**Background**

Small workshops that rebuild starter motors undercut the insulation between the commutator bars. Burrs and copper dust are left in the slots and must be brushed out before assembly. Done by hand, this is slow and uneven. They need an enclosed commutator brushing machine: one operator lays in an armature, starts the machine and takes out a clean one. We expect to sell 40 a year.

**Goals**

- Take armatures up to 11 kg with cores 95 to 110 mm in diameter and 120 mm long. The commutator is 70 mm in diameter and 42 mm long, with 29 slots 0.8 mm wide. Journals are 22 mm, 250 to 300 mm apart.
- Brush every slot over its full length in 20 s of machine time or less.
- Hold the armature 800 to 1,000 mm above the floor, with room for the operator's feet under the front edge.
- Let the operator load with both hands, without opening a door each time.
- Keep bystanders at the sides and rear away from moving parts. Letting go of the start control must stop all motion.
- Catch the copper dust, keep it off the electrics and let it be emptied without dismantling.

**Constraints**

- At most 1,000 mm wide, 850 mm deep and 1,850 mm high, including everything that sticks out, and 300 kg.
- A 230 V single-phase 10 A socket and workshop air at 5 bar.
- Works cost of about 8,000 euros.
- The maker is a sheet-metal and machining shop. It won't pay for moulds or casting patterns, and one fitter assembles each machine.

---

**What the slots ask for**

A slot 0.8 mm wide is cleaned by bristles that run along it. A wheel with its axis parallel to the armature would sweep across the slots and skip over them. So the wheel's axis lies front to back, and 0.3 mm nylon bristles enter the slots endways.

Three motions follow: the armature turns, the wheel spins, and the wheel travels along the bars. Something must also clear the way for loading. The loads are small: 11 kg of armature and some tens of newtons at the bristles. Access and cost decide more than strength.

**Turning an armature without clamping it**

A chuck on the shaft would turn it surely, but would have to be opened and closed for every piece. Instead the journals lie in two open vees, and a flat belt comes down on the core.

The belt is 20 x 2 mm at 200 N. It is pressed 8 mm past first contact, which bends it about 6.5 degrees at each side of a 104 mm core. It then presses with 2 x 200 x sin 6.5° = 45 N. At a friction of 0.5 that gives 0.5 x 45 x 0.052 = 1.2 N m. The oiled vees resist with about 1.41 x (108 + 45) x 0.15 x 0.011 = 0.36 N m. The 0.84 N m left allow the bristles 24 N of drag at the commutator, to be tried; a deeper stroke, with the beam set up, would add grip.

The vee plates are C45, hardened on the flanks, with an oiled felt in each root. Their supports slide on the bed to suit the shaft. Nothing stands out from the plates towards the armature: their screw heads are sunk, the acetal back rests are as narrow as the plates, and the right support ends 2 mm below the commutator. Back rests 28 mm wide would keep out armatures with journals less than 266 mm apart. A sprung stop holds the shaft's left end, and a detent keeps it open, so both hands stay free.

An armature laid in the wrong way round would bring its winding under the wheel. Two acetal blocks, 46 mm high, therefore stand on the bed beside the right support's foot. They clear the commutator by almost 3 mm, but a 98 mm winding rests on them and holds the shaft about 19 mm above its seat in the right vee, where the operator sees it.

**One slide for belt and brush**

Two separate lifts would let belt and brush find their own depth. They would also need a second cylinder, valve and set of rails. The cost aim decides for one slide, with the brush's beam adjustable 6 mm up or down.

With the slide up, the belt is 70 mm above a 104 mm core. A stroke of 78 mm brings it down and bends the bristles by 2.5 mm. A depth screw sets the stroke for other cores.

A 40 mm air cylinder at 5 bar lifts with 1,257 mm² x 0.5 = 628 N. The slide, estimated at 30 kg, needs 294 N. The cylinder hangs inside the column, and a lug reaches its rod through a window. Two size 25 rails guide the slide. A check valve on each port locks it when power goes.

**Two heads, one motor type**

Both heads use the same 120 W speed-control motor with a dial controller. Servos would add cost and hold positions that nobody needs here.

- **Belt:** a 10:1 worm reducer gives 7 N m at up to 140 rpm. The core asks for 1.2 x 56/104 = 0.65 N m at the 56 mm pulley. The overhung shaft sees at most 400 N of belt pull, 41 mm from the reducer's hub: 16,400 / 573 = 29 MPa. Even trebled at the sharp shoulder, that is far below the 250 MPa or so that C45 bears in rotating bending. Because the pulleys are overhung, a new belt goes on from the side.
- **Brush:** a 1:1 bevel gearbox turns the 83 mm wheel at up to 1,400 rpm. The motor's 0.8 N m is 0.8 / 0.0415 = 19 N at the rim.
- **Traverse:** a stepper with a lead screw of 2 mm pitch gives 120 N of thrust, ample against those 19 N. At 2.5 mm of bend the wheel touches 14 mm to each side of its centre, so 28 mm of travel sweeps all 42 mm of bar.

**Column, table and cabinet**

The column is built from ground S355 plates, 25 mm for the face that carries the rails and 15 mm for the rest. They are laser cut, drilled and screwed together. A cast column would need a pattern.

The table is 15 mm steel, about 60 kg. At 30 mm it would weigh 120 kg and bring the estimated total to between 280 and 310 kg, possibly over the limit.

The cabinet is a frame of 38.1 mm square tube with 1.9 mm sheet welded on. Its front stands 150 mm behind the table's edge, up to 585 mm above the floor, which gives the operator foot room.

Dust falls through openings in bed and table into a tray behind the upper door. A sealed shelf separates it from the electrics below. An air nozzle on the right front post blows along the slots from the commutator's free end. From the left post the core, 17 mm higher than the commutator, would shade them.

**A guard that leaves the front open**

Sawn aluminium profiles are bolted into a frame, and their slots hold the acrylic panes. This needs no welding jig. The sides are doors with interlock switches, and the rear and top are closed. The front stays open for loading.

The start button must be held. Releasing it stops both motors and the lift, and a relay cuts the stepper driver's supply, so that the traverse stops even if the PLC fails. The raised belt motor stays 25 mm below the header bar, so fingers aren't crushed there; a hand, which needs 100 mm, still can be until the front has its screen.

**Making, wiring and service**

At 40 a year nearly every made piece comes from the laser, brake, saw, lathe or mill; a coiled spring and a small circuit board are exceptions. Motors, gearboxes, rails, cylinder, valves and controls are bought.

Header wiring runs down the rear left corner. The belt motor's cable loops up to the header. Those of the brush head hang in free loops to the column and pass down through the table. Most of the electrics are mounted on one backplate, wired on the bench and reached through the lower door.

The fitter starts with the welded cabinet, then adds feet, doors and backplate. The table follows with its posts. The column goes on as a unit, then the brush beam, belt head, brush head, fixture and guard. Last come wiring, air and the settings on a sample armature. One fitter needs a hoist for the 60 kg table and for the column.

**Check against the brief**

- **Armature range:** met by geometry, to be tried for journals near 250 mm apart. A 95 mm core needs an 82.5 mm stroke and the beam 4.5 mm up; a 110 mm core needs 75 mm and the beam 3 mm down. The supports cover journal spacings from 155 to 325 mm, and the armature drawn here measures 238 mm from winding to commutator. With half a 9 mm vee plate at each end it needs 238 + 9 = 247 mm between journals. At 250 mm that leaves 1.5 mm beside each vee plate, to be tried on the shortest armature.
- **Brushing in 20 s:** to be tested. Two strokes take 1.6 s, the traverse out and back 4.2 s and three turns at 20 rpm 9 s, one of them at mid-travel because the wheel only grazes the bars' middle from its ends. That is about 15 s in all, to which the front screen's closing and opening must be added. Whether that cleans every slot needs trial armatures.
- **Working height:** met, 883 mm.
- **Foot room:** met, 150 mm deep, and 115 mm at the levelling feet.
- **Two-handed loading without a door:** met, the front is open over 616 mm for a 327 mm shaft, and the detent's 40 N hold the stop against its spring's 32 N.
- **Sides and rear guarded:** missed in part. Doors and a pane close them, but the front idler reaches 40 mm ahead of the front posts, so someone beside the machine can reach round to it. A fixed wing as deep as an arm's reach would break the size limit, so the front needs a powered screen, ahead of the idler and closed back to the posts, that is shut whenever belt, brush or slide moves and opens by itself for loading.
- **Stop on release:** missed, run-down to be tested. Letting go cuts the supply of both motors and of the stepper driver, but the motors have no brakes and run down. Both need brakes. The belt motor's brake would use up the 25 mm under the header bar, so bar and guard must rise by the brake's length.
- **Dust:** met in part. What falls or is swept through the openings is caught, kept from the electrics below and emptied with the tray, but there is no suction, so fine dust can leave through the front, the more so when the air nozzle blows, and enter the lower cabinet's open vents. The wheel needs a hood and a dust extractor, and the vents need filters, at extra cost and with an air flow still to be tested.
- **Size:** met as drawn, 870 x 790 x 1,651 mm over air fittings, locks, feet and screw heads. The taller guard and the extractor must keep within the limits too. From table to header bar the front screen covers 640 mm, and fully raised it would reach 2,080 mm. It must open only part way, which is enough for loading, as belt and brush hang about 200 mm above the table.
- **Mass:** to be weighed; estimates lie between 220 and 250 kg, which leaves 50 kg for screen, brakes, taller guard and extractor.
- **Supply:** met as drawn, about 3 A: 1.1 A for each of the two motors and under 1 A for the 24 V supply; air at 5 bar. Brakes, screen and extractor must share the 6.8 A that the socket has left, of which the machine's 6 A breaker passes only 2.8 A, to be checked once they are chosen.
- **Cost:** not costed; parts and hours must be added up against the 8,000 euros before release. The single slide, shared motor type, dial controllers and absence of castings serve it. Screen, brakes and extractor add to it.

Three weak spots remain. The operator's free hand can still reach belt and brush through the open front; this needs a risk assessment before sale. The front screen must keep that hand out too, and close too gently to hurt it. Screen, brakes, taller guard, hood, extractor, vent filters and a switch in the right vee aren't in the model yet, and all of them hold up its release. An armature laid in the wrong way round doesn't sink into the right vee, but the machine would still start. The wheel would then come down on the winding, and the brush head isn't sized for a blocked stroke. So the switch must allow a start only with the shaft fully seated. The blocks that hold the winding up are still to be tried with the smallest core and the longest shaft. An armature laid too far to the right can land in the right vee on its shaft's 28 mm shoulder instead of the 22 mm journal, and then lies 4 mm too high there. The narrow back rests don't prevent this, as the commutator drawn here ends 10 mm short of them. Back rests 28 mm wide, screwed on for armatures with journals at least 266 mm apart, would do so, but are still to be drawn. For shorter ones the switch must detect the 4 mm.

design.py (build123d, millimetres) builds the pieces and their assembly, and ends with product, the parts list, where each made piece names the folder of its shop programs. Its other words: bodies: what moves as one, the first standing still; joins: how the copies of a body hold; joints: a tree, each at 0 in the pose drawn; stops: copies that meet at the end of a range; loops: pins that close a linkage; couples: gears, screws, belts and cables; followers: pushed along until they touch; springs: their two ends; cables: drawn only; order: each copy with the way it comes from, and how far; show: about six seconds of the product at work; along: threaded on before the wire is fixed; bends: pressed aside as the other moves; carries: the load of its use; yearly: how many are made in a year; spec: the ratings, loads, sizes and flows of such a product; drives: what moves each axis; tools: tool points with their payload; tolerances: datums, sizes and fits that matter, by piece. Part 1 of 6:

FILE: design.py
"""Commutator brushing machine. One air slide lowers a belt on to the armature's core, which turns it on two vees, and a wheel brush on to its commutator
along which a lead screw moves it."""

import functools
import math

from build123d import *


UP, DOWN, LEFT, RIGHT, FRONT, REAR = (0, 0, 1), (0, 0, -1), (-1, 0, 0), (1, 0, 0), (0, -1, 0), (0, 1, 0)
SIDES = (-1, 1)

# Metric fasteners
PITCH = {3: 0.5, 4: 0.7, 5: 0.8, 6: 1, 8: 1.25, 10: 1.5, 12: 1.75, 16: 2}
CLEAR = {3: 3.4, 4: 4.5, 5: 5.5, 6: 6.6, 8: 9, 10: 11}
CAP_HEAD = {3: 5.5, 4: 7, 5: 8.5, 6: 10, 8: 13, 10: 16}
COUNTERBORE = {5: 10, 6: 11, 8: 14}
KEY = {3: 2.5, 4: 3, 5: 4, 6: 5, 8: 6, 10: 8}
BUTTON_HEAD = {3: (5.7, 1.65, 2), 4: (7.6, 2.2, 2.5), 5: (9.5, 2.75, 3)}
SUNK_HEAD = 2.24  # ISO 10642 head, in diameters
SPANNER = {5: 8, 6: 10, 8: 13, 12: 18, 16: 24}
TOOTHED_T = 0.7  # toothed washer M6
CLINCH = {3: (4.2, 6.3, 1.5), 4: (5.4, 7.9, 2)}  # self-clinching nuts: hole, body and height

# Cut edges that a hand meets: deburred on sheet, chamfered on plate
SHEET_BREAK, PLATE_BREAK = 0.3, 0.5

# Cabinet
WIDTH, DEPTH, OVERHANG = 700, 600, 150
BASE_Z, KNEE_Z, TABLE_Z = 107, 585, 800
KNEE_R, KNEE_ARC = 65, (14, 62)
SHEET, THIN_SHEET = 1.9, 1.52
TABLE_T = 15
TUBE, TUBE_WALL, TUBE_R = 38.1, 2, 4  # inner frame
FRAME_TOP = TABLE_Z - TABLE_T
RING_Z = FRAME_TOP - TUBE  # underside of the top ring, the seam on the sides
INSIDE_X = WIDTH / 2 - SHEET
LEG_X = INSIDE_X - TUBE / 2
LEG_Y = (SHEET + TUBE / 2, DEPTH - SHEET - TUBE / 2)
LEG_LENGTH = RING_Z - BASE_Z
RING_X = (WIDTH - TUBE) / 2
RING_Y = (SHEET - OVERHANG + TUBE / 2, 320, LEG_Y[1])  # the middle rail carries the column
RING_LENGTH = DEPTH + OVERHANG - 2 * SHEET
PAD = (105, 140, 15.88)
TABLE_LUG = (40, 40, 12.7)
TABLE_SCREWS = [(s * (RING_X - (TUBE + TABLE_LUG[0]) / 2), y) for s in SIDES for y in (10, 370)]
FLOOR_Z = BASE_Z + TUBE
REAR_SCREW_Z, REAR_SCREW_PILOT = (60, 318, 576), 3.8  # above the leg's foot
VENT_AT, VENT_SLOT, VENT_PITCH = (485, 369), (42, 14), (49, 21)
INLET_AT = (195, 188)
ISOLATOR_AT, MAINS_AT = (300, 480), (300, 220)  # on the right side
REGULATOR_AT, REGULATOR_SCREWS, AIR_HOLE_Y = (430, 380), (22, 25), (-85, 65)  # outside on the right, where it is read, set and drained
POST_KEY_HOLE = 25  # in the top ring, under each guard post's screw
FOOT_D, FOOT_H = 112, 36

# Cabinet doors: opening's width, lower and upper edge, face's y, lock's x
DOORS = {"upper": (664, 603, 738, -OVERHANG, -293), "lower": (616, 154, 497, 0, -271)}
DOOR_GAP, DOOR_DEPTH = 3, 24
PIVOT_IN, PIVOT_BACK = 30, 12.5  # concealed pivots
PIVOT_SHOULDER = 8  # the door rests on its washer, and its flanges stay 3 clear of both pivots' heads
DOOR_SWING = 138
LUG_T, LUG_REACH = 6.35, (14, 12)
KEEPER = (18, 34, 4.76)
SHELF_Z = DOORS["upper"][1]
SHELF_HOLES = [(-170, 55), (-141, 440)]
GROMMET_HOLE = 50
TRAY, TRAY_AT = (260, 280, 95), (90, 120)
CHIP_X, CHIP_SLOT, CHIP_WINDOW_Y = (5, 175), 22, (144, 216)  # chips drop into the tray through the bed's slot and a window behind the bed

# Backplate and what it carries, as x and z
BACKPLATE_W, BACKPLATE_Y, BACKPLATE_FLANGE, BACKPLATE_GAP = 580, 150, 32, 8
BACKPLATE_Z = (FLOOR_Z + SHEET, SHELF_Z - SHEET - BACKPLATE_GAP)
BACKPLATE_MID = sum(BACKPLATE_Z) / 2
BACKPLATE_SCREWS = [(s * 250, BACKPLATE_Y + 19) for s in SIDES]
BACKPLATE_LUG, BACKPLATE_LUG_Z, BACKPLATE_SLOT = (30, 36, 4.76), 576, 5
DIN_RAILS = {"upper": (0, 450, 540), "lower": (-120, 290, 300)}  # x, z, length
DIN_SCREW_IN = 8
DIN_UNITS = {"Breaker": (36, 85, 70), "Power supply": (52, 90, 60), "Contactor": (45, 75, 80), "Safety relay": (22.5, 99, 95), "PLC": (125, 90, 75), "Motor relay": (27, 80, 65), "Terminal row": (100, 56, 42),
             "Stepper driver": (22.5, 96, 60)}
BOARD, BOARD_HOLES, BOARD_AT, STANDOFF = (100, 70, 1.6), (90, 60), (160, 290), 10
BOARD_SUPPLY_X, BOARD_INPUT_X, BOARD_RELAY_X, BOARD_VALVE_X, BOARD_PLUG_Y = 29, 7, (-15, -30), (0, -15, -30), 28
LIFT_VALVE_AT, BLOW_VALVE_AT, BACKPLATE_HOLE = (-90, 370), (60, 370), (130, 200)
VALVE_SCREWS, VALVE_T, VALVE_PLUG = 17, 21, 50

# Guard
PROFILE_40 = dict(size=40, slot=8.2, lip=4.5, room=20.5, floor=12.3, bore=6.8, screw=8)
PROFILE_30 = dict(size=30, slot=6.2, lip=2.5, room=16, floor=9, bore=5, screw=6)
END_THREAD = 3.5  # in diameters
POST, DOOR_BAR = PROFILE_40["size"], PROFILE_30["size"]
POST_X, POST_Y, POST_LENGTH = 328, (60, 578), 847
GUARD_TOP = TABLE_Z + POST_LENGTH
TOP_RAIL_Z = GUARD_TOP - POST / 2
OPENING = 2 * POST_X - POST
SIDE_OPENING = POST_Y[1] - POST_Y[0] - POST
SIDE_MID = sum(POST_Y) / 2
SIDE_X = POST_X + (POST - DOOR_BAR) / 2  # sills and doors lie flush with the posts' outside
SILL_SCREW_IN = 50
SIDE_DOOR_W = SIDE_OPENING - 2 * DOOR_GAP
SIDE_DOOR_Z = (TABLE_Z + DOOR_BAR + DOOR_GAP, GUARD_TOP - POST - DOOR_GAP)
SIDE_DOOR_H = SIDE_DOOR_Z[1] - SIDE_DOOR_Z[0]
HINGE_Y, HINGE_Z, HINGE_H, HINGE_T = POST_Y[1] - (POST + DOOR_GAP) / 2, (965, 1500), 46, 7
HINGE_REACH = ((POST + DOOR_GAP) / 2, (DOOR_BAR + DOOR_GAP) / 2)
CATCH_Y = 230
DOOR_PANE_T, REAR_PANE_T, PANE_ROOM = 5, 6, 2
GASKET_SQUEEZE, GASKET_BEAD = 0.2, 2
ROOF_LAP = 12
ROOF_SCREWS = [(s * 200, y) for s in SIDES for y in POST_Y]
HEADER_BAR, HEADER_BAR_Z = (38.1, 25.4), 1440
HEADER_Z = (HEADER_BAR_Z + HEADER_BAR[1], GUARD_TOP - POST)
HEADER_MID, HEADER_H = sum(HEADER_Z) / 2, HEADER_Z[1] - HEADER_Z[0]
HEADER_Y, HEADER_DEPTH = 46, 130
HEADER_SCREW_Z, HEADER_BAR_SCREWS = (-45, 45), (-270, -50, 270)
COVER_H, COVER_TAB = HEADER_H + POST - 1, 22
COVER_HOLES, GLAND_AT = [(-280, 1560), (270, 1600)], (-200, 1513)  # trunk, right door switch and belt motor
DISPLAY, DISPLAY_AT = (116, 48), (-151, 1542)
CONTROLLER, CONTROLLER_X, CONTROLLER_Z, CONTROLLER_SCREWS = (68, 92), (37, 174), 1539, 82
CONTROLLER_CUT, CONTROLLER_KNOB = (58, 72), 14
BOX, BOX_AT, BOX_SPLIT, LID_SCREW_SEAT = (120, 84, 53), (246, -84), 32, 5
STOP_AT, BUTTONS_AT, BOX_SCREWS, BOX_CABLE = (18, 0), [(-16, s * 16) for s in SIDES], [(s * 44, 0) for s in SIDES], (18, 31)
LID_SCREWS = [(sx * (BOX[0] / 2 - 10), sy * (BOX[1] / 2 - 10)) for sx in SIDES for sy in SIDES]
CABLE_HOLES = {"column": (-141, 440, 42), "header": (-280, 535, 32), "nozzle": (278, 175, 32)}  # through the table
TABLE_EARTH = (-220, 380)  # under the column
TRUNK_CLIP_Y, MOTOR_CLIP_Z = 450, 1000

# Work and fixture
WORK_Y, WORK_Z = 100, 883
JOURNAL_D, SHAFT_X = 22, (-185, 142)
CORE_D, CORE_X = 104, (-96, 24)
COMMUTATOR_D, COMMUTATOR_X, BARS = 70, (66, 108), 29
PLATE, MID_PLATE, THICK_PLATE = 15, 12, 25  # ground plates
BED_X, BED_W = (-300, 178), 84
BED_TOP = TABLE_Z + PLATE
BED_SCREWS, BED_END_SCREWS = ([(x, s * 29) for s in SIDES] for x in (150, -240))
BED_DOWELS, SMALL_DOWEL = [(x, -29) for x in (-275, 120)], 6
WINDING_BLOCK, WINDING_BLOCK_AT, WINDING_BLOCK_SCREW_X = (24, 12, 46), (80, 36), 6  # clear the commutator, but not a winding
WINDING_BLOCK_SCREWS = [(WINDING_BLOCK_AT[0] + e * WINDING_BLOCK_SCREW_X, s * WINDING_BLOCK_AT[1]) for s in SIDES for e in SIDES]
T_SLOT, T_GROOVE, T_NUT_L = 10, (17, 7), 15  # DIN 508 size 10
SUPPORT_X, SUPPORT_TRAVEL = (-157, 118), ((-10, 60), (-60, 40))
SUPPORT_W, SUPPORT_POST, SUPPORT_FOOT, SUPPORT_SCREW_X = 56, (18, 31), (48, 12), -34  # the post ends below the commutator
VEE_T, VEE_SCREWS, VEE_HORN = 9, [(s * 20, 26) for s in SIDES], 13
VEE_DOWELS = [(s * 16, 16) for s in SIDES]
VEE_FRONT, VEE_LIP, VEE_REAR = 64, 70, 88  # above the bed: the front flank's end, the lip from which the land slopes back to it, and the rear horn
VEE_FLANK = 45  # both flanks: the journals stay seated either way round up to a friction of 0.77
WICK, WICK_POCKET = (10, 8), 9  # oiled felt in the vee's root wipes the journal
BACK_REST, BACK_REST_TAIL = (VEE_T, VEE_HORN, 16), (5, 14)  # no wider than the vee plate; the tail behind the horn: thickness and depth
BACK_REST_LEAD, BACK_REST_SLOPE = 3, 30  # lead-in at each side, from the front and from above
BACK_REST_SEAT = (VEE_HORN / 2 + BACK_REST_TAIL[0], -BACK_REST_TAIL[1] / 2)  # its screw's y and z, from the middle of the horn's top
GUIDE_X, GUIDE_FOOT_X, GUIDE_H, GUIDE_FOOT_H = (-250, -215), -292, 110, 27
GUIDE_SCREW_X = (-228, -256)
PLUNGER_D, PLUNGER_HEAD, PLUNGER_TRAVEL, PLUNGER_FLAT = 12, (20, 8), 10, 4
PLUNGER_TIP = SHAFT_X[0] - 0.1
PLUNGER_NECK = 8
DETENT_COLLAR, DETENT_FLANKS = (11.6, 0.8), (50, 30)  # diameter and land; the flank that holds and the ramp
LEVER_X, LEVER_Z, LEVER, BALL_D = -273, 828, (18, 12.7, 82), 40
WASHER_T = 3
LEVER_Y = WORK_Y + THICK_PLATE / 2 + WASHER_T
SPRING = dict(wire=1.2, outer=18, active_coils=4.5, free_length=44, fitted_length=21.9)  # 22 N shut and 32 N open, where the detent holds 40 N without friction
HOLDER_Z, NOZZLE_AT, NOZZLE_ANGLE, NOZZLE = 1016, (58, -26, -6), 30, (22, 68)  # points at the commutator's middle
HOLDER_TAB, HOLDER_Y = 12, (14, -10, -42)
NOZZLE_THREAD, AIR_PORT_IN = 19, 34

# Ball plunger in the stop guide, which holds the stop open
BALL_PLUNGER_D = 12  # thread, M
BALL_PLUNGER_L = 26  # body length, without the nose
BALL_PLUNGER_NOSE = 8  # ball diameter
BALL_PLUNGER_S = 2.5  # stroke; the nose stands out as far
BALL_PLUNGER_SLOT = 0  # screwdriver slot's width; 0 with a hexagon socket
BALL_PLUNGER_HEX = 6  # hexagon socket across flats; 0 with a slot
BALL_PLUNGER_DEEP = 4.8  # depth of the slot or socket
DETENT_X, DETENT_Z = sum(GUIDE_X) / 2, WORK_Z + PLUNGER_NECK / 2 + BALL_PLUNGER_S

# Air cylinder, ISO 15552
AIR_CYLINDER_BORE = 40  # piston diameter
AIR_CYLINDER_STROKE = 100  # stroke
AIR_CYLINDER_E = 54  # end caps' width and height
AIR_CYLINDER_BODY = 205  # length from front to rear mounting face, L8 + stroke
AIR_CYLINDER_CAP = 33  # length of each end cap
AIR_CYLINDER_TG = 38  # spacing of the four screws, both ends
AIR_CYLINDER_RT = 6  # thread of those screws
AIR_CYLINDER_BG = 16  # depth of their holes
AIR_CYLINDER_B = 35  # centring collar diameter d11, both ends
AIR_CYLINDER_L2 = 21.3  # front collar height
AIR_CYLINDER_VA = 4  # rear collar height
AIR_CYLINDER_ROD = 16  # rod diameter
AIR_CYLINDER_WH = 30  # front face to the rod's shoulder, drawn in
AIR_CYLINDER_KK = 12  # rod thread
AIR_CYLINDER_PITCH = 1.25  # its pitch
AIR_CYLINDER_AM = 24  # its length
AIR_CYLINDER_SW = 13  # rod's spanner flats
AIR_CYLINDER_PORT = 13.16  # outside diameter of the port's thread

# Stepper motor, NEMA 17, whose shaft is a lead screw Tr8 x 2
STEPPER_NEMA_S = 42.3  # side of the square flange
STEPPER_NEMA_L = 34  # body length behind the flange's face
STEPPER_NEMA_P = 31  # pitch of the four screw holes
STEPPER_NEMA_HOLE = 3  # screw hole: thread's diameter (NEMA 8 to 17, tapped) or through hole (23, 34)
STEPPER_NEMA_DEEP = 4.5  # depth of the screw hole
STEPPER_NEMA_PILOT = 22  # centring boss's diameter
STEPPER_NEMA_PH = 2  # centring boss's height
STEPPER_NEMA_D = 8  # screw's diameter
STEPPER_NEMA_SL = 170  # screw's length from the flange's face
STEPPER_NEMA_LEAD = 2  # nut's travel in a turn
STEPPER_NEMA_FLANGE = (22, 3.5)  # nut's flange
STEPPER_NEMA_BARREL = (10.2, 15, 10)  # nut's barrel: diameter, length, and length behind the flange
STEPPER_NEMA_PCD = 16  # circle of the nut's four screw holes
STEPPER_NEMA_FRONT = 8  # front end cap's thickness
STEPPER_NEMA_REAR = 9  # rear end cap's thickness
STEPPER_NEMA_CH = 4.5  # chamfer of the four corners
STEPPER_NEMA_HEAD = 0  # room cut in the corners for screw heads, radius; 0 if the holes are tapped
STEPPER_NEMA_WIRE = 1.2  # lead's outer diameter

# Column and slide; size 25 profile rails
COLUMN_X, COLUMN_Y, COLUMN_W, COLUMN_DEPTH, COLUMN_H = -141, 247, 136, 145, 425
COLUMN_Z = TABLE_Z + PLATE
COLUMN_TOP = COLUMN_Z + COLUMN_H
WINDOW_W, WINDOW_Z = 64, (170, 407)
RAIL_X, RAIL_LENGTH, RAIL_PITCH, RAIL_GRIP = 54, 330, 60, 13
RAIL_Z = COLUMN_TOP - RAIL_LENGTH / 2
RAIL_HOLES = [RAIL_PITCH * (k - 2.5) for k in range(6)]
CARRIAGE_H, CARRIAGE_L, CARRIAGE_HOLES, CARRIAGE_Z = 40, 84, 17.5, 44
NIPPLE_H, NIPPLE_THREAD, NIPPLE_PORT = 30, 5.5, 8
CHEEK_SCREW_Z, BRIDGE_SCREW_Y, BRIDGE_DEPTH = (35, 140, 388), (41, 83), 73
COLUMN_SCREWS = [(s * 35, THICK_PLATE / 2) for s in SIDES]
CHEEK_FOOT_Y = (53, 123)
BASE_W, BASE_Y = 226, (-12, 163)
BASE_SCREWS = [(s * 100, y) for s in SIDES for y in (3, 148)]
BASE_DOWELS, DOWEL = [(s * 100, 75) for s in SIDES], (8, 16)
CYLINDER_Y, CYLINDER_TOP, CYLINDER_BAY = 58, 195, 60  # the cylinder hangs from a plate between the cheeks and comes out to the rear
CYLINDER_SCREWS, CYLINDER_PORTS = AIR_CYLINDER_TG / 2, (AIR_CYLINDER_CAP / 2 - AIR_CYLINDER_BODY, -AIR_CYLINDER_CAP / 2)
ROD_OUT, ROD_WASHER = 98, 2.5
ROD_Z = COLUMN_Z + CYLINDER_TOP + AIR_CYLINDER_WH + ROD_OUT  # the rod's shoulder
STROKE = 78  # the bristles bend by 2.5 and the belt by 8
STOP_BLOCK, STOP_BLOCK_Z, STOP_BLOCK_SCREWS, STOP_SCREW_Y = (56, 34.925, 34.925), 950, 19, -19
SLIDE, SLIDE_Z = (170, 148), 1133
SLIDE_Y = COLUMN_Y - CARRIAGE_H - PLATE
SLIDE_RIGHT = COLUMN_X + SLIDE[0] / 2
CARRIAGE_SCREWS = [(sx * RAIL_X + dx * CARRIAGE_HOLES, sz * CARRIAGE_Z + dz * CARRIAGE_HOLES) for sx in SIDES for sz in SIDES for dx in SIDES for dz in SIDES]
LUG_TOE, LUG_SEAT, LUG_TAIL, LUG_SCREW_Z = -59, ROD_Z + ROD_WASHER - SLIDE_Z, 14, (-43, 0)  # from the slide's middle
ADAPTER_X, ADAPTER_Z = (-28, SLIDE[0] / 2), (-SLIDE[1] / 2, 71)
ADAPTER_SCREWS = [(-17, -29), (-17, 37), (16, -64), (54, -64)]
TOP_STOP_LENGTH = 140

# Belt head; worm reducer of size 40
REDUCER_X, DRIVE_Z = -94, 1130
REDUCER_BACK, REDUCER_SIDE, REDUCER_HUB, WORM_OFFSET, REDUCER_FLANGE_Z = 55, 40, 43, 40, 123
DRIVE_Y = SLIDE_Y - MID_PLATE - REDUCER_BACK
REDUCER_FEET = [(sx * 30, sz * 35) for sx in SIDES for sz in SIDES]
REDUCER_PILOT, REDUCER_PCD, WORM_RATIO = 60, 75, 10
OIL_PLUG = (31.5, 20)  # in front of the worm, and above the output
MOTOR_FLANGE, MOTOR_D, MOTOR_PILOT, MOTOR_SCREWS, MOTOR_GLAND_Z = 112, 110, 95, 46, 64
MOTOR_H, FAN_COVER_Z = 162, 114  # the raised belt motor stays 25 under the header bar, the finger gap of ISO 13854
RATING_PLATE_Z, RATING_PLATE_ARC = (41, 84), 80
ARM_X, ARM_T, ARM_HUB_R, ARM_END_R = REDUCER_X + REDUCER_SIDE, 12.7, 49, 18
ARM_SWING = (-12, 8)  # at both ends the idlers' flanges stay clear of the core
IDLERS = [(-100, -102), (50, -102)]  # y and z from the drive pulley
IDLER_TAKE_UP = 4
BELT_X, BELT_W, BELT_T = -10, 20, 2
PULLEY_W, PULLEY_RIM, DRIVE_PULLEY_D, IDLER_D = 30, (3, 4), 56, 42
PULLEY_X = BELT_X - PULLEY_W / 2
DRIVE_SHAFT_D, DRIVE_KEY = 18, (6, 25, 3.5, 2.8)  # DIN 6885 key: width, length, depth in shaft and in hub
BEARING = (12, 28, 8)  # 6001; in the idlers 2RS with clearance C3
IDLER_SEAT = BEARING[1] - 0.018  # the middle of 28 N7, for outer rings that turn under the belt's pull
IDLER_SHOULDER, IDLER_BORE = 8, 24

# Brush head
HEAD_X, HEAD_Y, BRUSH_Z = 77, 205, 1035
BRUSH_D, BRUSH_W, BRUSH_FLANGE = 83, 12, (44, 6)
MOTOR_PLATE_Z = 1181
MOTOR_PLATE_EARTH = (20, MOTOR_FLANGE / 2, 5.5)
GEARBOX_FLANGE_Z, GEARBOX_PILOT, GEARBOX_SCREWS, GEARBOX_SHAFT, ARBOR_START = 84, 44, 23.5, 12, 64
HOUSING, HOUSING_SPIGOT, HOUSING_KEY_HOLE = 63.5, 50, (11, 49)
HOUSING_H = MOTOR_PLATE_Z - BRUSH_Z - GEARBOX_FLANGE_Z
BEAM_Y, BEAM_END, BEAM_Z = 295, 152, (1090, 1178)
SIDE_PLATE_Z, SIDE_SCREW_Z, SIDE_DOWEL_Z = (1105, 1195), (1121, 1149, 1177), (1135, 1168)
BEAM_SCREW_Z, BEAM_DOWEL_Z, BEAM_GROOVE = (1113, 1137, 1161), (1125, 1149), (8.05, 8.5)
BRUSH_SET = 6  # the beam is set up or down by so much, for a worn brush or another commutator
HEIGHT_SCREW_X, HEIGHT_BRACKET, HEIGHT_BRACKET_SCREWS = -32, (32, 48, 6.35), (270, 286)
TRAVERSE_X, TRAVERSE_Z, TRAVERSE_LENGTH, CARRIAGE_X = 72, 1118, 128, 62
TRAVERSE = [TRAVERSE_X - CARRIAGE_X + s * (TRAVERSE_LENGTH - CARRIAGE_L) / 2 for s in SIDES]
BRUSH_PASS = (0, 28)  # the wheel touches 14 to each side of its centre, so it sweeps the bars from end to end; at the inner end its bristles give way to collar and risers
HEAD_PLATE_Y, HEAD_PLATE_W, HEAD_PLATE_SCREWS = BEAM_Y - CARRIAGE_H - MID_PLATE, 90, 33
LEAD_Y, LEAD_Z = 273, 1162
BRACKET_DEPTH, BRACKET_Z, BRACKET_SCREW_Z = 37, (1096, 1178), (1106, 1134)
NUT_BLOCK, NUT_BLOCK_SCREWS = (30, 34.925, 34.925), 11
LEAD_NUT_SCREWS = [point for s in SIDES for point in ((s * STEPPER_NEMA_PCD / 2, 0), (0, s * STEPPER_NEMA_PCD / 2))]
HOME_X, HOME_SWITCH, HOME_GAP = CARRIAGE_X - NUT_BLOCK[0] / 2, (8, 30, 1), 1  # the switch sees the nut block's edge at traverse 0; its thread, length and pitch
STEPPER_SCREWS, STEPPER_LEADS = STEPPER_NEMA_P / 2, STEPPER_NEMA_L - 0.6 * STEPPER_NEMA_REAR
STEPPER_X = TRAVERSE_X - TRAVERSE_LENGTH / 2 - MID_PLATE
BEAM_CLIP, SLIDE_EARTH_Y = (STEPPER_X - STEPPER_LEADS + 10.5, 1160), 216
KNOB = (32, 18)
KNOB_X = TRAVERSE_X + TRAVERSE_LENGTH / 2 + MID_PLATE + 1.5


# Features shared by the pieces


def at(x=0, y=0, z=0, way=UP, across=None):
    """A place whose z axis points along way, and whose x axis along across."""
    return Plane((x, y, z), x_dir=across or (UP if abs(way[0]) == 1 else RIGHT), z_dir=way).location


def both(half):
    return (-half, half)


def square(half):
    return [(sx * half, sy * half) for sx in SIDES for sy in SIDES]


def polar(radius, degrees):
    return (radius * math.cos(math.radians(degrees)), radius * math.sin(math.radians(degrees)))


def block(xs, ys, zs, mode=Mode.ADD):
    with Locations((min(xs), min(ys), min(zs))):
        Box(abs(xs[1] - xs[0]), abs(ys[1] - ys[0]), abs(zs[1] - zs[0]), align=Align.MIN, mode=mode)


def rod(start, way, d, length, mode=Mode.ADD):
    with Locations(Plane(start, z_dir=way).location):
        Cylinder(d / 2, length, align=(Align.CENTER, Align.CENTER, Align.MIN), mode=mode)


def hexagon(start, way, flats, length, mode=Mode.ADD):
    with BuildSketch(Plane(at(*start, way))) as sketch:
        RegularPolygon(flats / 2, 6, major_radius=False)
    extrude(sketch.sketch, length, dir=way, mode=mode)


def outline(points, plane=Plane.XY):
    """A sketch through corners (u, v), or (u, v, radius) where they are rounded."""
    with BuildSketch(plane) as sketch:
        with BuildLine():
            Polyline(*[p[:2] for p in points], close=True)
        make_face()
        for u, v, radius in (p for p in points if len(p) == 3):
            fillet(sketch.vertices().sort_by_distance((u, v, 0))[0], radius)
    return sketch.sketch


def rounded(width, height, radius, plane=Plane.XY):
    with BuildSketch(plane) as sketch:
        RectangleRounded(width, height, radius)
    return sketch.sketch


def wrapped(circles, plane):
    """The outline of a band drawn round circles (u, v, radius), given counter-clockwise."""
    pairs = list(zip(circles, circles[1:] + circles[:1]))
    normals = [math.degrees(math.atan2(b[1] - a[1], b[0] - a[0]) - math.acos((a[2] - b[2]) / math.dist(a[:2], b[:2]))) for a, b in pairs]
    rim = lambda c, angle: Vector(c[:2]) + Vector(polar(c[2], angle))
    with BuildSketch(plane) as sketch:
        with BuildLine():
            for (a, b), angle, before in zip(pairs, normals, normals[-1:] + normals):
                ThreePointArc(rim(a, before), rim(a, before + (angle - before) % 360 / 2), rim(a, angle))
                Line(rim(a, angle), rim(b, angle))
        make_face()
    return sketch.sketch


def turned(points, mode=Mode.ADD):
    """Revolves the half section (radius, z) about Z."""
    revolve(outline(points, Plane.XZ), Axis.Z, mode=mode)


def sink(points, face, section):
    """Cuts a hole of the half section (radius, depth) at each point of a face that looks along face."""
    with BuildPart() as cutter:
        turned([(0, 0), *[(r, -depth) for r, depth in section]] + ([(0, -section[-1][1])] if section[-1][0] else []))
    with Locations(*[Plane(p, z_dir=face).location for p in points]):
        add(cutter.part, mode=Mode.SUBTRACT)


def holes(points, face, d, depth, lead_in=0):
    sink(points, face, [(d / 2 + lead_in, 0), (d / 2, lead_in), (d / 2, depth)] if lead_in else [(d / 2, 0), (d / 2, depth)])


def tapped(points, face, d, depth, pitch=None):
    """Blind threads, with the tap drill three pitches deeper."""
    pitch = pitch or PITCH[d]
    core = round(d - pitch + 0.01, 1) / 2
    sink(points, face, [(d / 2, 0), (d / 2, depth), (core, depth), (core, depth + 3 * pitch), (0, depth + 3 * pitch + 0.6 * core)])


def dowel_holes(points, face, d):
    """Blind, so that the pin is shut in between the two plates."""
    depth = DOWEL[1] / 2 + 0.8
    sink(points, face, [(d / 2 + 0.5, 0), (d / 2, 0.5), (d / 2, depth), (0, depth + 0.3 * d)])


def countersunk(points, face, d, depth):
    head, hole = SUNK_HEAD * d / 2, CLEAR[d] / 2
    sink(points, face, [(head, 0), (hole, head - hole), (hole, depth)])


def counterbored(points, face, d, depth):
    sink(points, face, [(COUNTERBORE[d] / 2, 0), (COUNTERBORE[d] / 2, d + 0.5), (CLEAR[d] / 2, d + 0.5), (CLEAR[d] / 2, depth)])


def break_edges(faces, size):
    """Chamfers the outline of each face and its openings, but for the round holes, which screws and fittings cover."""
    chamfer([edge for face in faces for edge in face.edges() if not edge.is_closed], size)


def skins(piece, axis):
    """The two broad faces of a flat piece."""
    faces = piece.faces().filter_by(axis).sort_by(axis)
    return [faces[0], faces[-1]]


def pan(width, height, t, flanges):
    """A sheet with its outside on z = 0, folded towards -z at an inner radius of t; flanges gives the depth on each side that has one."""
    half = {LEFT: width / 2, RIGHT: width / 2, FRONT: height / 2, REAR: height / 2}
    flat = {side: half[side] - 2 * t * (side in flanges) for side in half}
    block((-flat[LEFT], flat[RIGHT]), (-flat[FRONT], flat[REAR]), (-t, 0))
    for side, depth in flanges.items():
        along = Vector(side).cross(Vector(UP))
        ahead, behind = (next(s for s in half if Vector(s).dot(along) * sign > 0.5) for sign in (1, -1))
        start, end = (flat[s] - t * (s in flanges) for s in (behind, ahead))  # corner reliefs
        edge = half[side]
        section = outline([(edge - 3 * t, 0), (edge, 0, 2 * t), (edge, -depth), (edge - t, -depth), (edge - t, -t, t), (edge - 3 * t, -t)], Plane(-along * start, x_dir=side, z_dir=along))
        extrude(section, start + end, dir=along)


# Cabinet


def frame_tube(length):
    with BuildPart() as tube:
        with BuildSketch():
            RectangleRounded(TUBE, TUBE, TUBE_R)
            RectangleRounded(TUBE - 2 * TUBE_WALL, TUBE - 2 * TUBE_WALL, TUBE_R - TUBE_WALL, mode=Mode.SUBTRACT)
        extrude(amount=length)
    return tube.part


def make_front_leg():
    return frame_tube(LEG_LENGTH)


def make_rear_leg():
    with BuildPart() as leg:
        add(frame_tube(LEG_LENGTH))
        holes([(0, TUBE / 2, z) for z in REAR_SCREW_Z], REAR, REAR_SCREW_PILOT, TUBE_WALL + 1)
    return leg.part


def make_bottom_cross_rail():
    return frame_tube(2 * LEG_X - TUBE)


def make_bottom_side_rail():
    return frame_tube(LEG_Y[1] - LEG_Y[0] - TUBE)


def make_ring_cross_rail():
    return frame_tube(2 * RING_X - TUBE)


POST_KEY_HOLES = [((0, -TUBE / 2, y + OVERHANG - SHEET), depth) for y, depth in zip(POST_Y, (TUBE, TUBE_WALL))]


def make_ring_side_rail():
    """A key reaches the front post's screw from the upper door, and the rear one through the tube's open end."""
    with BuildPart() as rail:
        add(frame_tube(RING_LENGTH))
        for mouth, depth in POST_KEY_HOLES:
            holes([mouth], FRONT, POST_KEY_HOLE, depth)
    return rail.part


def make_foot_pad():
    edge = SHEET + TUBE / 2
    with BuildPart() as pad:
        block((-edge, PAD[0] - edge), (-edge, PAD[1] - edge), both(PAD[2] / 2))
        fillet(pad.edges().filter_by(Axis.Z), 3)
        holes([(0, 0, PAD[2] / 2)], UP, 16, PAD[2])
    return pad.part


def make_table_lug():
    with BuildPart() as lug:
        Box(*TABLE_LUG, align=(Align.CENTER, Align.CENTER, Align.MAX))
        holes([(0, 0, 0)], UP, 10, TABLE_LUG[2])
    return lug.part


def side_blank():
    """Notched for the bottom rail, which lies flush with it and makes the lower seam."""
    knee, rear = KNEE_Z - BASE_Z, DEPTH - SHEET
    start, end = LEG_Y[0] + TUBE / 2 - 0.5, LEG_Y[1] - TUBE / 2 + 0.5
    sole = [(0, 0), (start, 0), (start, TUBE), (end, TUBE), (end, 0), (rear, 0)]
    extrude(outline([*sole, (rear, LEG_LENGTH), (-OVERHANG, LEG_LENGTH), (-OVERHANG, knee, 2 * SHEET), (0, knee, KNEE_R)], Plane.YZ), SHEET, dir=RIGHT)


def make_left_panel():
    with BuildPart() as panel:
        side_blank()
        with BuildSketch(Plane.YZ):
            with Locations((VENT_AT[0], VENT_AT[1] - BASE_Z)):
                with GridLocations(*VENT_PITCH, 3, 4):
                    RectangleRounded(*VENT_SLOT, 2)
        extrude(amount=SHEET, mode=Mode.SUBTRACT)
        holes([(0, INLET_AT[0], INLET_AT[1] - BASE_Z)], LEFT, 16.5, SHEET)
        break_edges(skins(panel, Axis.X), SHEET_BREAK)
    return panel.part


def make_right_panel():
    with BuildPart() as panel:
        side_blank()
        break_edges(skins(panel, Axis.X), SHEET_BREAK)
        holes([(0, ISOLATOR_AT[0], ISOLATOR_AT[1] - BASE_Z)], LEFT, 22.3, SHEET)
        holes([(0, REGULATOR_AT[0] + y, REGULATOR_AT[1] - BASE_Z) for y in AIR_HOLE_Y], LEFT, GROMMET_HOLE, SHEET)
        holes([(0, REGULATOR_AT[0] + y, REGULATOR_AT[1] + REGULATOR_SCREWS[1] - BASE_Z) for y in both(REGULATOR_SCREWS[0])], LEFT, CLINCH[4][0], SHEET)
        with BuildSketch(Plane.YZ):
            with Locations((MAINS_AT[0], MAINS_AT[1] - BASE_Z)):
                RectangleRounded(IEC_INLET_CUT_W, IEC_INLET_CUT_H, 1)  # IEC 60320 C14 inlet
        extrude(amount=SHEET, mode=Mode.SUBTRACT)
    return panel.part


def make_front_panel(deburred=True):
    knee, top, t = KNEE_Z - BASE_Z, FRAME_TOP - BASE_Z, SHEET
    with BuildPart() as panel:
        section = [(0, 0), (t, 0), (t, knee + t, 2 * t), (t - OVERHANG, knee + t, t), (t - OVERHANG, top), (-OVERHANG, top), (-OVERHANG, knee, 2 * t), (0, knee, t)]
        extrude(outline(section, Plane.YZ), INSIDE_X, both=True)
        for width, low, high, y, _ in DOORS.values():
            extrude(rounded(width, high - low, 1, Plane(at(0, y, (low + high) / 2 - BASE_Z, FRONT))), t, dir=REAR, mode=Mode.SUBTRACT)
        if deburred:
            cut_faces = [face for face in panel.faces() if face.area < t * face.outer_wire().length / 2]
            chamfer([edge for face in cut_faces for edge in face.edges() if not math.isclose(edge.length, t)], SHEET_BREAK)
    return panel.part


def make_knee_strip():
    """Rolled strip in the corner under the overhang, about the arc's centre."""
    with BuildPart() as strip:
        with BuildSketch(Plane.YZ):
            with BuildLine():
                inner, outer = (CenterArc((0, 0), r, *KNEE_ARC) for r in (KNEE_R, KNEE_R + SHEET))
                Line(inner @ 0, outer @ 0)
                Line(inner @ 1, outer @ 1)
            make_face()
        extrude(amount=TUBE / 2, both=True)
    return strip.part


def make_knee_cheek():
    with BuildPart() as cheek:
        with BuildSketch(Plane.YZ) as cheek_corner:
            with Locations((KNEE_R, KNEE_R)):
                Rectangle(40, 40, align=Align.MAX)
            Circle(KNEE_R + SHEET, mode=Mode.SUBTRACT)
            chamfer(cheek_corner.vertices().sort_by_distance((KNEE_R, KNEE_R, 0))[0], 3)
        extrude(amount=SHEET / 2, both=True)
    return cheek.part


def inner_sheet(front):
    """A level sheet between the side panels, notched round the legs."""
    block(both(INSIDE_X), (front, DEPTH - SHEET), (0, SHEET))
    with Locations(*[(s * LEG_X, y) for s in SIDES for y in LEG_Y]):
        Box(TUBE + 1, TUBE + 1, 4 * SHEET, mode=Mode.SUBTRACT)


def make_floor_sheet():
    with BuildPart() as sheet:
        inner_sheet(SHEET)
        holes([(x, y, SHEET) for x, y in BACKPLATE_SCREWS], UP, CLINCH[4][0], SHEET)
    return sheet.part


def make_shelf():
    """Shuts the electrics off from the chips: it meets the panels all round, and seam sealer fills the notches at the legs and the door's lug."""
    with BuildPart() as sheet:
        inner_sheet(SHEET - OVERHANG)
        block((PIVOT_X["upper"] - LUG_REACH[0] - 0.5, INSIDE_X), (-OVERHANG, PIVOT_BACK + LUG_REACH[1] + 0.5 - OVERHANG), (0, SHEET), Mode.SUBTRACT)
        holes([(x, y, SHEET) for x, y in SHELF_HOLES], UP, GROMMET_HOLE, SHEET)
    return sheet.part


def make_backplate_lug():
    """Hangs under the shelf; the backplate slides in against it."""
    top = SHELF_Z - SHEET - BACKPLATE_LUG_Z
    with BuildPart() as lug:
        block(both(BACKPLATE_LUG[0] / 2), (top - BACKPLATE_LUG[1], top), (0, BACKPLATE_LUG[2]))
        holes([(0, 0, 0)], DOWN, 4, BACKPLATE_LUG[2])
    return lug.part


def make_rear_panel():
    with BuildPart() as panel:
        with BuildSketch(Plane.XZ):
            RectangleRounded(WIDTH, FRAME_TOP - BASE_Z, 2, align=(Align.CENTER, Align.MIN))
            with Locations((0, 430)):
                with GridLocations(70, 16, 5, 3):
                    SlotOverall(56, 6, mode=Mode.SUBTRACT)  # warm air outlet
        extrude(amount=SHEET)
        holes([(s * LEG_X, 0, z) for s in SIDES for z in REAR_SCREW_Z], REAR, CLEAR[5], SHEET)
        break_edges(skins(panel, Axis.Y), SHEET_BREAK)
    return panel.part


PIVOT_X = {name: width / 2 - DOOR_GAP - PIVOT_IN for name, (width, *_) in DOORS.items()}


def door_lug(reach):
    """Welded behind the front panel, and at its end to the side panel or the leg."""
    with BuildPart() as lug:
        block((-LUG_REACH[0], reach), (SHEET - PIVOT_BACK, LUG_REACH[1]), both(LUG_T / 2))
        holes([(0, 0, LUG_T / 2)], UP, 6, LUG_T)
    return lug.part


def make_upper_door_lug():
    return door_lug(INSIDE_X - PIVOT_X["upper"])


def make_lower_door_lug():
    return door_lug(INSIDE_X - TUBE - PIVOT_X["lower"])


def make_keeper():
    """The shut door lies on its front, the lock's cam on its back."""
    with BuildPart() as keeper:
        Box(*KEEPER, align=(Align.CENTER, Align.CENTER, Align.MAX))
    return keeper.part


def door_size(name):
    width, low, high = DOORS[name][:3]
    return width - 2 * DOOR_GAP, high - low - 2 * DOOR_GAP


def cabinet_door(name):
    width, height = door_size(name)
    with BuildPart() as door:
        pan(width, height, SHEET, dict.fromkeys((LEFT, RIGHT, FRONT, REAR), DOOR_DEPTH))
        with BuildSketch():
            with Locations((DOORS[name][4], 0)):
                Circle(9.6)  # cam lock 19, two flats
                Rectangle(20, 16.2, mode=Mode.INTERSECT)
        extrude(amount=-SHEET, mode=Mode.SUBTRACT)
        holes([(PIVOT_X[name], height / 2, -PIVOT_BACK)], REAR, 8.3, height)
    return door.part


def make_upper_door():
    return cabinet_door("upper")


def make_lower_door():
    return cabinet_door("lower")


DIN_SCREWS = [(x + s * (length / 2 - DIN_SCREW_IN), z) for x, z, length in DIN_RAILS.values() for s in SIDES]
AIR_SCREWS = [(x + s * VALVE_SCREWS, z) for x, z in (LIFT_VALVE_AT, BLOW_VALVE_AT) for s in SIDES]
BOARD_SCREWS = [(sx * BOARD_HOLES[0] / 2, sy * BOARD_HOLES[1] / 2) for sx in SIDES for sy in SIDES]


def make_backplate():
    height = BACKPLATE_Z[1] - BACKPLATE_Z[0]
    with BuildPart() as plate:
        pan(BACKPLATE_W, height, SHEET, {FRONT: BACKPLATE_FLANGE, REAR: BACKPLATE_FLANGE})
        holes([(x, -height / 2, BACKPLATE_Y - y) for x, y in BACKPLATE_SCREWS], FRONT, CLEAR[4], SHEET)
        with BuildSketch():
            with Locations(*[(x, BACKPLATE_LUG_Z - BACKPLATE_MID) for x, _ in BACKPLATE_SCREWS]):
                SlotCenterToCenter(BACKPLATE_SLOT, CLEAR[4], rotation=90)
        extrude(amount=-SHEET, mode=Mode.SUBTRACT)
        holes([(x, z - BACKPLATE_MID, 0) for x, z in DIN_SCREWS + AIR_SCREWS], UP, CLINCH[4][0], SHEET)
        holes([(BOARD_AT[0] + x, BOARD_AT[1] + y - BACKPLATE_MID, 0) for x, y in BOARD_SCREWS], UP, 4.2, SHEET)
        holes([(BACKPLATE_HOLE[0], BACKPLATE_HOLE[1] - BACKPLATE_MID, 0)], UP, GROMMET_HOLE, SHEET)
    return plate.part


def make_driver_board():
    with BuildPart() as board:
        extrude(rounded(*BOARD[:2], 3), BOARD[2])
        holes([(x, y, BOARD[2]) for x, y in BOARD_SCREWS], UP, 3.2, BOARD[2])
    return board.part


def make_chip_tray():
    """Its walls meet at the corners, which are closed with seam sealer."""
    (x, y), t = (size / 2 for size in TRAY[:2]), THIN_SHEET
    with BuildPart() as tray:
        pan(*TRAY[:2], t, dict.fromkeys((LEFT, RIGHT, FRONT, REAR), TRAY[2]))
        for s in SIDES:
            block((s * (x - t), s * x), both(y - t - 0.2), (-TRAY[2], -3 * t))
            block(both(x - t - 0.2), (s * (y - t), s * y), (-TRAY[2], -3 * t))
    return tray.part


POSTS = [(s * POST_X, y) for s in SIDES for y in POST_Y]
SIDE_SILL_SCREWS = [(s * SIDE_X, SIDE_MID + e * (SIDE_OPENING / 2 - SILL_SCREW_IN)) for s in SIDES for e in SIDES]
REAR_SILL_SCREWS = [(s * (OPENING / 2 - SILL_SCREW_IN), POST_Y[1]) for s in SIDES]


def make_table():
    on = lambda points, x=0, y=0: [(x + u, y + v, 0) for u, v in points]
    with BuildPart() as table:
        block(both(WIDTH / 2), (-OVERHANG, DEPTH), (-TABLE_T, 0))
        fillet(table.edges().filter_by(Axis.Z), 2)
        with BuildSketch():
            with Locations((sum(CHIP_X) / 2, WORK_Y)):
                SlotOverall(CHIP_X[1] - CHIP_X[0], CHIP_SLOT)
            with Locations((CHIP_X[0], CHIP_WINDOW_Y[0])):
                RectangleRounded(CHIP_X[1] - CHIP_X[0], CHIP_WINDOW_Y[1] - CHIP_WINDOW_Y[0], 10, align=Align.MIN)
        extrude(amount=-TABLE_T, mode=Mode.SUBTRACT)
        break_edges(skins(table, Axis.Z), PLATE_BREAK)
        countersunk(on(TABLE_SCREWS), UP, 10, TABLE_T)
        countersunk([(x, y, -TABLE_T) for x, y in POSTS], DOWN, 8, TABLE_T)
        holes(on([*SIDE_SILL_SCREWS, TABLE_EARTH]), UP, 6, TABLE_T)
        holes(on(REAR_SILL_SCREWS) + on(BED_SCREWS + BED_END_SCREWS, y=WORK_Y), UP, 8, TABLE_T)
        holes(on(BASE_SCREWS, COLUMN_X, COLUMN_Y), UP, 10, TABLE_T)
        dowel_holes(on(BASE_DOWELS, COLUMN_X, COLUMN_Y), UP, DOWEL[0])
        dowel_holes(on(BED_DOWELS, y=WORK_Y), UP, SMALL_DOWEL)
        holes(on(BOX_SCREWS, *BOX_AT), UP, 5, TABLE_T)
        holes(on([BOX_CABLE], *BOX_AT), UP, 14, TABLE_T)
        for x, y, d in CABLE_HOLES.values():
            holes([(x, y, 0)], UP, d, TABLE_T)
    return table.part


# Guard


def profile_section(size, slot, lip, room, floor, bore, screw):
    """Slotted aluminium profile of the usual series, with a centre bore at the tap's core size."""
    face, shoulder = size / 2, size / 2 - lip
    half_slot = [(face + 1, slot / 2), (shoulder, slot / 2), (shoulder, room / 2), (room / 2 + size / 16, room / 2), (face - floor, face - floor - size / 16)]
    with BuildSketch() as section:
        RectangleRounded(size, size, size / 16)
        Circle(bore / 2, mode=Mode.SUBTRACT)
        with PolarLocations(0, 4):
            add(outline(half_slot + [(u, -v) for u, v in reversed(half_slot)]), mode=Mode.SUBTRACT)
        with Locations(*square(size * 0.38)):
            RectangleRounded(size / 8, size / 8, 1, mode=Mode.SUBTRACT)
    return section.sketch


def profile_bar(profile, length, tapped_ends=()):
    extrude(profile_section(**profile), length)
    for face in tapped_ends:
        holes([(0, 0, length * (face == UP))], face, profile["screw"], END_THREAD * profile["screw"])


def screw_access(profile, z, face):
    """Lets a cap screw through the core, to bear on the lips of the opposite slot."""
    holes([(face[0] * profile["size"] / 2, face[1] * profile["size"] / 2, z)], face, CAP_HEAD[profile["screw"]] + 0.5, profile["size"] * 0.76)


def make_post():
    with BuildPart() as post:
        profile_bar(PROFILE_40, POST_LENGTH, [DOWN])
        for face in (LEFT, FRONT):
            screw_access(PROFILE_40, POST_LENGTH - POST / 2, face)
    return post.part


def make_top_cross_rail():
    with BuildPart() as rail:
        profile_bar(PROFILE_40, OPENING, [UP, DOWN])
    return rail.part


def make_top_side_rail():
    with BuildPart() as rail:
        profile_bar(PROFILE_40, SIDE_OPENING, [UP, DOWN])
    return rail.part


def cross_drilled(profile, length, end):
    with BuildPart() as bar:
        profile_bar(profile, length)
        for z in (end, length - end):
            screw_access(profile, z, RIGHT)
    return bar.part


def make_rear_sill():
    return cross_drilled(PROFILE_40, OPENING, SILL_SCREW_IN)


def make_side_sill():
    return cross_drilled(PROFILE_30, SIDE_OPENING, SILL_SCREW_IN)


def make_door_stile():
    return cross_drilled(PROFILE_30, SIDE_DOOR_H, DOOR_BAR / 2)


def make_door_rail():
    with BuildPart() as rail:
        profile_bar(PROFILE_30, SIDE_DOOR_W - 2 * DOOR_BAR, [UP, DOWN])
    return rail.part


def pane(width, height, t, profile):
    """Its gasket gives it room to grow all round, and presses it against one lip of the slots."""
    floor, side = profile["floor"], profile["slot"] / 2
    with BuildPart() as sheet:
        block(both(width / 2 + floor - PANE_ROOM), (PANE_ROOM - floor, height + floor - PANE_ROOM), (side - t, side))
    return sheet.part


DOOR_GLAZING = (SIDE_DOOR_W - 2 * DOOR_BAR, SIDE_DOOR_H - 2 * DOOR_BAR, DOOR_PANE_T, PROFILE_30)
REAR_GLAZING = (OPENING, POST_LENGTH - 2 * POST, REAR_PANE_T, PROFILE_40)


def make_door_pane():
    return pane(*DOOR_GLAZING)


def make_rear_pane():
    return pane(*REAR_GLAZING)


def make_roof():
    with BuildPart() as roof:
        with BuildSketch():
            Rectangle(2 * (POST_X + ROOF_LAP), POST_Y[1] - POST_Y[0] + 2 * ROOF_LAP)
            with Locations(*[(x, y - SIDE_MID) for x, y in POSTS]):
                Rectangle(POST + 1, POST + 1, mode=Mode.SUBTRACT)
        extrude(amount=THIN_SHEET)
        holes([(x, y - SIDE_MID, THIN_SHEET) for x, y in ROOF_SCREWS], UP, CLEAR[5], THIN_SHEET)
        break_edges(skins(roof, Axis.Z), SHEET_BREAK)
    return roof.part


def make_header_bar():
    with BuildPart() as bar:
        block(both(OPENING / 2), both(HEADER_BAR[0] / 2), (-HEADER_BAR[1], 0))
        tapped([(x, 0, 0) for x in HEADER_BAR_SCREWS], UP, 5, 12)
    return bar.part


def make_header_pan():
    back = HEADER_Y - POST_Y[0]
    with BuildPart() as header:
        pan(OPENING, HEADER_H, THIN_SHEET, {LEFT: HEADER_DEPTH, RIGHT: HEADER_DEPTH, FRONT: 26})
        with BuildSketch():
            with Locations((DISPLAY_AT[0], DISPLAY_AT[1] - HEADER_MID)):
                Rectangle(DISPLAY[0] - 5.5, DISPLAY[1] - 3.5)
            with Locations(*[(x, CONTROLLER_Z - HEADER_MID) for x in CONTROLLER_X]):
                Rectangle(*CONTROLLER_CUT)
        extrude(amount=-THIN_SHEET, mode=Mode.SUBTRACT)
        holes([(x, CONTROLLER_Z - HEADER_MID + s * CONTROLLER_SCREWS / 2, 0) for x in CONTROLLER_X for s in SIDES], UP, CLINCH[3][0], THIN_SHEET)
        holes([(OPENING / 2, z, back) for z in HEADER_SCREW_Z], RIGHT, CLEAR[5], OPENING)
        holes([(OPENING / 2, z, COVER_TAB / 2 - HEADER_DEPTH) for z in HEADER_SCREW_Z], RIGHT, CLEAR[3], OPENING)
        holes([(x, -HEADER_H / 2, back) for x in HEADER_BAR_SCREWS], FRONT, CLEAR[5], THIN_SHEET)
    return header.part


def make_header_cover():
    """Back and underside of the header box."""
    width, mid = OPENING - 2 * THIN_SHEET, HEADER_Z[0] + COVER_H / 2
    with BuildPart() as cover:
        pan(width, COVER_H, THIN_SHEET, {LEFT: COVER_TAB, RIGHT: COVER_TAB, FRONT: HEADER_Y + HEADER_DEPTH - POST_Y[0] - POST / 2})
        holes([(width / 2, HEADER_MID + z - mid, -COVER_TAB / 2) for z in HEADER_SCREW_Z], RIGHT, CLINCH[3][0], width)
        holes([(-x, z - mid, 0) for x, z in COVER_HOLES], UP, 30, THIN_SHEET)
        holes([(-GLAND_AT[0], GLAND_AT[1] - mid, 0)], UP, 16.5, THIN_SHEET)  # for a gland M16
    return cover.part


# Fixture


def bed_slots():
    """Centres of each T-slot's ends: the T-nut meets the left one, the support's tongue the right one."""
    return [(x + SUPPORT_SCREW_X - T_NUT_L / 2 + low + 1.2, x - T_SLOT / 2 + high) for x, (low, high) in zip(SUPPORT_X, SUPPORT_TRAVEL)]


def make_bed():
    with BuildPart() as bed:
        block(BED_X, both(BED_W / 2), (0, PLATE))
        for left, right in bed_slots():
            for width, more, depth in ((T_SLOT, 0, PLATE), (T_GROOVE[0], 4, T_GROOVE[1])):
                with BuildSketch():
                    with Locations(((left + right) / 2, 0)):
                        SlotCenterToCenter(right - left + more, width)
                extrude(amount=depth, mode=Mode.SUBTRACT)
        break_edges(skins(bed, Axis.Z)[1:], PLATE_BREAK)
        counterbored([(x, y, PLATE) for x, y in BED_SCREWS], UP, 8, PLATE)
        holes([(x, y, PLATE) for x, y in BED_END_SCREWS], UP, CLEAR[8], PLATE)
        dowel_holes([(x, y, 0) for x, y in BED_DOWELS], DOWN, SMALL_DOWEL + 0.02)
        countersunk([(x, 0, 0) for x in GUIDE_SCREW_X], DOWN, 6, PLATE)
        countersunk([(x, y, 0) for x, y in WINDING_BLOCK_SCREWS], DOWN, 4, PLATE)
    return bed.part

def make_winding_block():
    """One stands at each side of the right support's foot, and holds up the winding of an armature laid in the wrong way round."""
    with BuildPart() as rest:
        Box(*WINDING_BLOCK, align=(Align.CENTER, Align.CENTER, Align.MIN))
        chamfer(rest.edges().group_by(Axis.Z)[-1], 1)
        tapped([(s * WINDING_BLOCK_SCREW_X, 0, 0) for s in SIDES], DOWN, 4, 12)
    return rest.part


def make_support():
    with BuildPart() as support:
        for thick, high in (SUPPORT_FOOT, SUPPORT_POST):
            block((-thick, 0), both(SUPPORT_W / 2), (0, high))
        with BuildSketch():
            SlotOverall(SUPPORT_POST[0], T_SLOT - 0.1, align=(Align.MAX, Align.CENTER))  # tongue
        extrude(amount=-4)
        holes([(SUPPORT_SCREW_X, 0, SUPPORT_FOOT[1])], UP, CLEAR[8], SUPPORT_FOOT[1])
        tapped([(0, y, z) for y, z in VEE_SCREWS], RIGHT, 5, 13)
        dowel_holes([(0, y, z) for y, z in VEE_DOWELS], RIGHT, SMALL_DOWEL)
    return support.part


VEE_APEX = WORK_Z - BED_TOP - JOURNAL_D / 2 / math.cos(math.radians(VEE_FLANK))


def vee_section(plane, stock=0):
    """stock: what is left on the flanks for grinding."""
    half, horn, slope = SUPPORT_W / 2, SUPPORT_W / 2 - VEE_HORN, math.tan(math.radians(VEE_FLANK))
    root = VEE_APEX + stock / math.cos(math.radians(VEE_FLANK))
    vee = [(horn, root + horn * slope), (0, root), ((root - VEE_FRONT) / slope, VEE_FRONT)]
    with BuildSketch(plane) as section:
        add(outline([(-half, 0.5), (half, 0.5), (half, VEE_REAR), (horn, VEE_REAR), *vee, (-half, VEE_LIP, 2)]))
        with Locations((0, VEE_APEX)):
            Circle(WICK_POCKET / 2, mode=Mode.SUBTRACT)
    return section.sketch


def make_vee_plate():
    with BuildPart() as plate:
        extrude(vee_section(Plane.YZ), VEE_T, dir=RIGHT)
        counterbored([(VEE_T, y, z) for y, z in VEE_SCREWS], RIGHT, 5, VEE_T)
        holes([(0, y, z) for y, z in VEE_DOWELS], LEFT, SMALL_DOWEL + 0.02, VEE_T, 0.5)
        tapped([(VEE_T / 2, SUPPORT_W / 2, VEE_REAR + BACK_REST_SEAT[1])], REAR, 4, 8)
    return plate.part


def make_back_rest():
    """Acetal block on the vee plate's horn, screwed on from behind. Its front leads the journal down; its sloping sides push commutator or winding off it endways, but don't keep a thicker part of the shaft out of the vee."""
    half, front, lead = BACK_REST[0] / 2, -BACK_REST[1] / 2, BACK_REST_LEAD
    run = lead / math.tan(math.radians(BACK_REST_SLOPE))
    thick, low = BACK_REST_TAIL
    plan, side = [(half - lead, front), (half, front + run), (half, thick - front)], [(half, -low), (half, BACK_REST[2] - run), (half - lead, BACK_REST[2])]
    with BuildPart() as rest:
        extrude(outline(side + [(-u, v) for u, v in reversed(side)], Plane.XZ.offset(-front)), thick - 2 * front, dir=REAR)
        chamfer(rest.edges().filter_by(Axis.X).group_by(Axis.Z)[-1].sort_by(Axis.Y)[0], 3)
        extrude(outline(plan + [(-u, v) for u, v in reversed(plan)]), BACK_REST[2], both=True, mode=Mode.INTERSECT)
        block(both(half + 1), both(front), (-low - 1, 0), Mode.SUBTRACT)
        holes([(0, *BACK_REST_SEAT)], REAR, CLEAR[4], thick)
    return rest.part


def make_stop_guide():
    foot, left = GUIDE_FOOT_X - GUIDE_X[1], GUIDE_X[0] - GUIDE_X[1]
    with BuildPart() as guide:
        extrude(outline([(0, 0), (0, GUIDE_H, 5), (left, GUIDE_H, 5), (left, GUIDE_FOOT_H, 5), (foot, GUIDE_FOOT_H, 5), (foot, 0)], Plane.XZ), THICK_PLATE / 2, both=True)
        holes([(0, 0, WORK_Z - BED_TOP)], RIGHT, PLUNGER_D, -left, 0.5)
        tapped([(DETENT_X - GUIDE_X[1], 0, GUIDE_H)], UP, BALL_PLUNGER_D, BED_TOP + GUIDE_H - DETENT_Z + 0.3)
        holes([(LEVER_X - GUIDE_X[1], THICK_PLATE / 2, LEVER_Z - BED_TOP)], REAR, 6, THICK_PLATE)
        tapped([(x - GUIDE_X[1], 0, 0) for x in GUIDE_SCREW_X], DOWN, 6, 18)
    return guide.part


PLUNGER_LENGTH, PLUNGER_SEAT = PLUNGER_TIP - LEVER_X + 9, PLUNGER_TIP - GUIDE_X[1] - PLUNGER_TRAVEL
PLUNGER_SHANK = PLUNGER_D - 0.05


def detent_necks(r):
    """Half section of the two necks in which the detent's ball lies with the stop open and shut, and of the collar between them."""
    neck, collar, ball = PLUNGER_NECK / 2, DETENT_COLLAR[0] / 2, BALL_PLUNGER_NOSE / 2
    shut = PLUNGER_TIP - DETENT_X
    held = shut - PLUNGER_TRAVEL
    flank, ramp = ((collar - neck) / math.tan(math.radians(angle)) for angle in DETENT_FLANKS)
    foot = held + 0.1 + ball * math.tan(math.radians(DETENT_FLANKS[0] / 2))
    crest = foot + flank + DETENT_COLLAR[1]
    return [(r, held - ball), (neck, held - ball), (neck, foot), (collar, foot + flank), (collar, crest), (neck, crest + ramp), (neck, shut + ball), (r, shut + ball)]


def make_plunger():
    """From its tip, z = 0, backwards."""
    r, head, seat = PLUNGER_SHANK / 2, PLUNGER_HEAD[0] / 2, PLUNGER_SEAT
    groove, end = PLUNGER_TIP - GUIDE_X[0] - 0.1, PLUNGER_LENGTH
    with BuildPart() as plunger:
        turned([(0, 0), (head - 2, 0), (head, 2), (head, PLUNGER_HEAD[1]), (7.25, PLUNGER_HEAD[1]), (7.25, seat), (r, seat), *detent_necks(r),
                (r, groove), (5.75, groove), (5.75, groove + 1.1), (r, groove + 1.1), (r, end - 0.5), (r - 0.5, end), (0, end)])  # groove for DIN 471 12 x 1
        block((PLUNGER_FLAT, r), both(r), (end - 18, end), Mode.SUBTRACT)
        holes([(PLUNGER_FLAT, 0, PLUNGER_TIP - LEVER_X)], RIGHT, 6, PLUNGER_D)
    return plunger.part


def make_stop_spring():
    with BuildPart() as spring:
        rod((0, 0, 0), UP, SPRING["outer"], SPRING["fitted_length"])
        rod((0, 0, 0), UP, SPRING["outer"] - 2 * SPRING["wire"], SPRING["fitted_length"], Mode.SUBTRACT)
    return spring.part
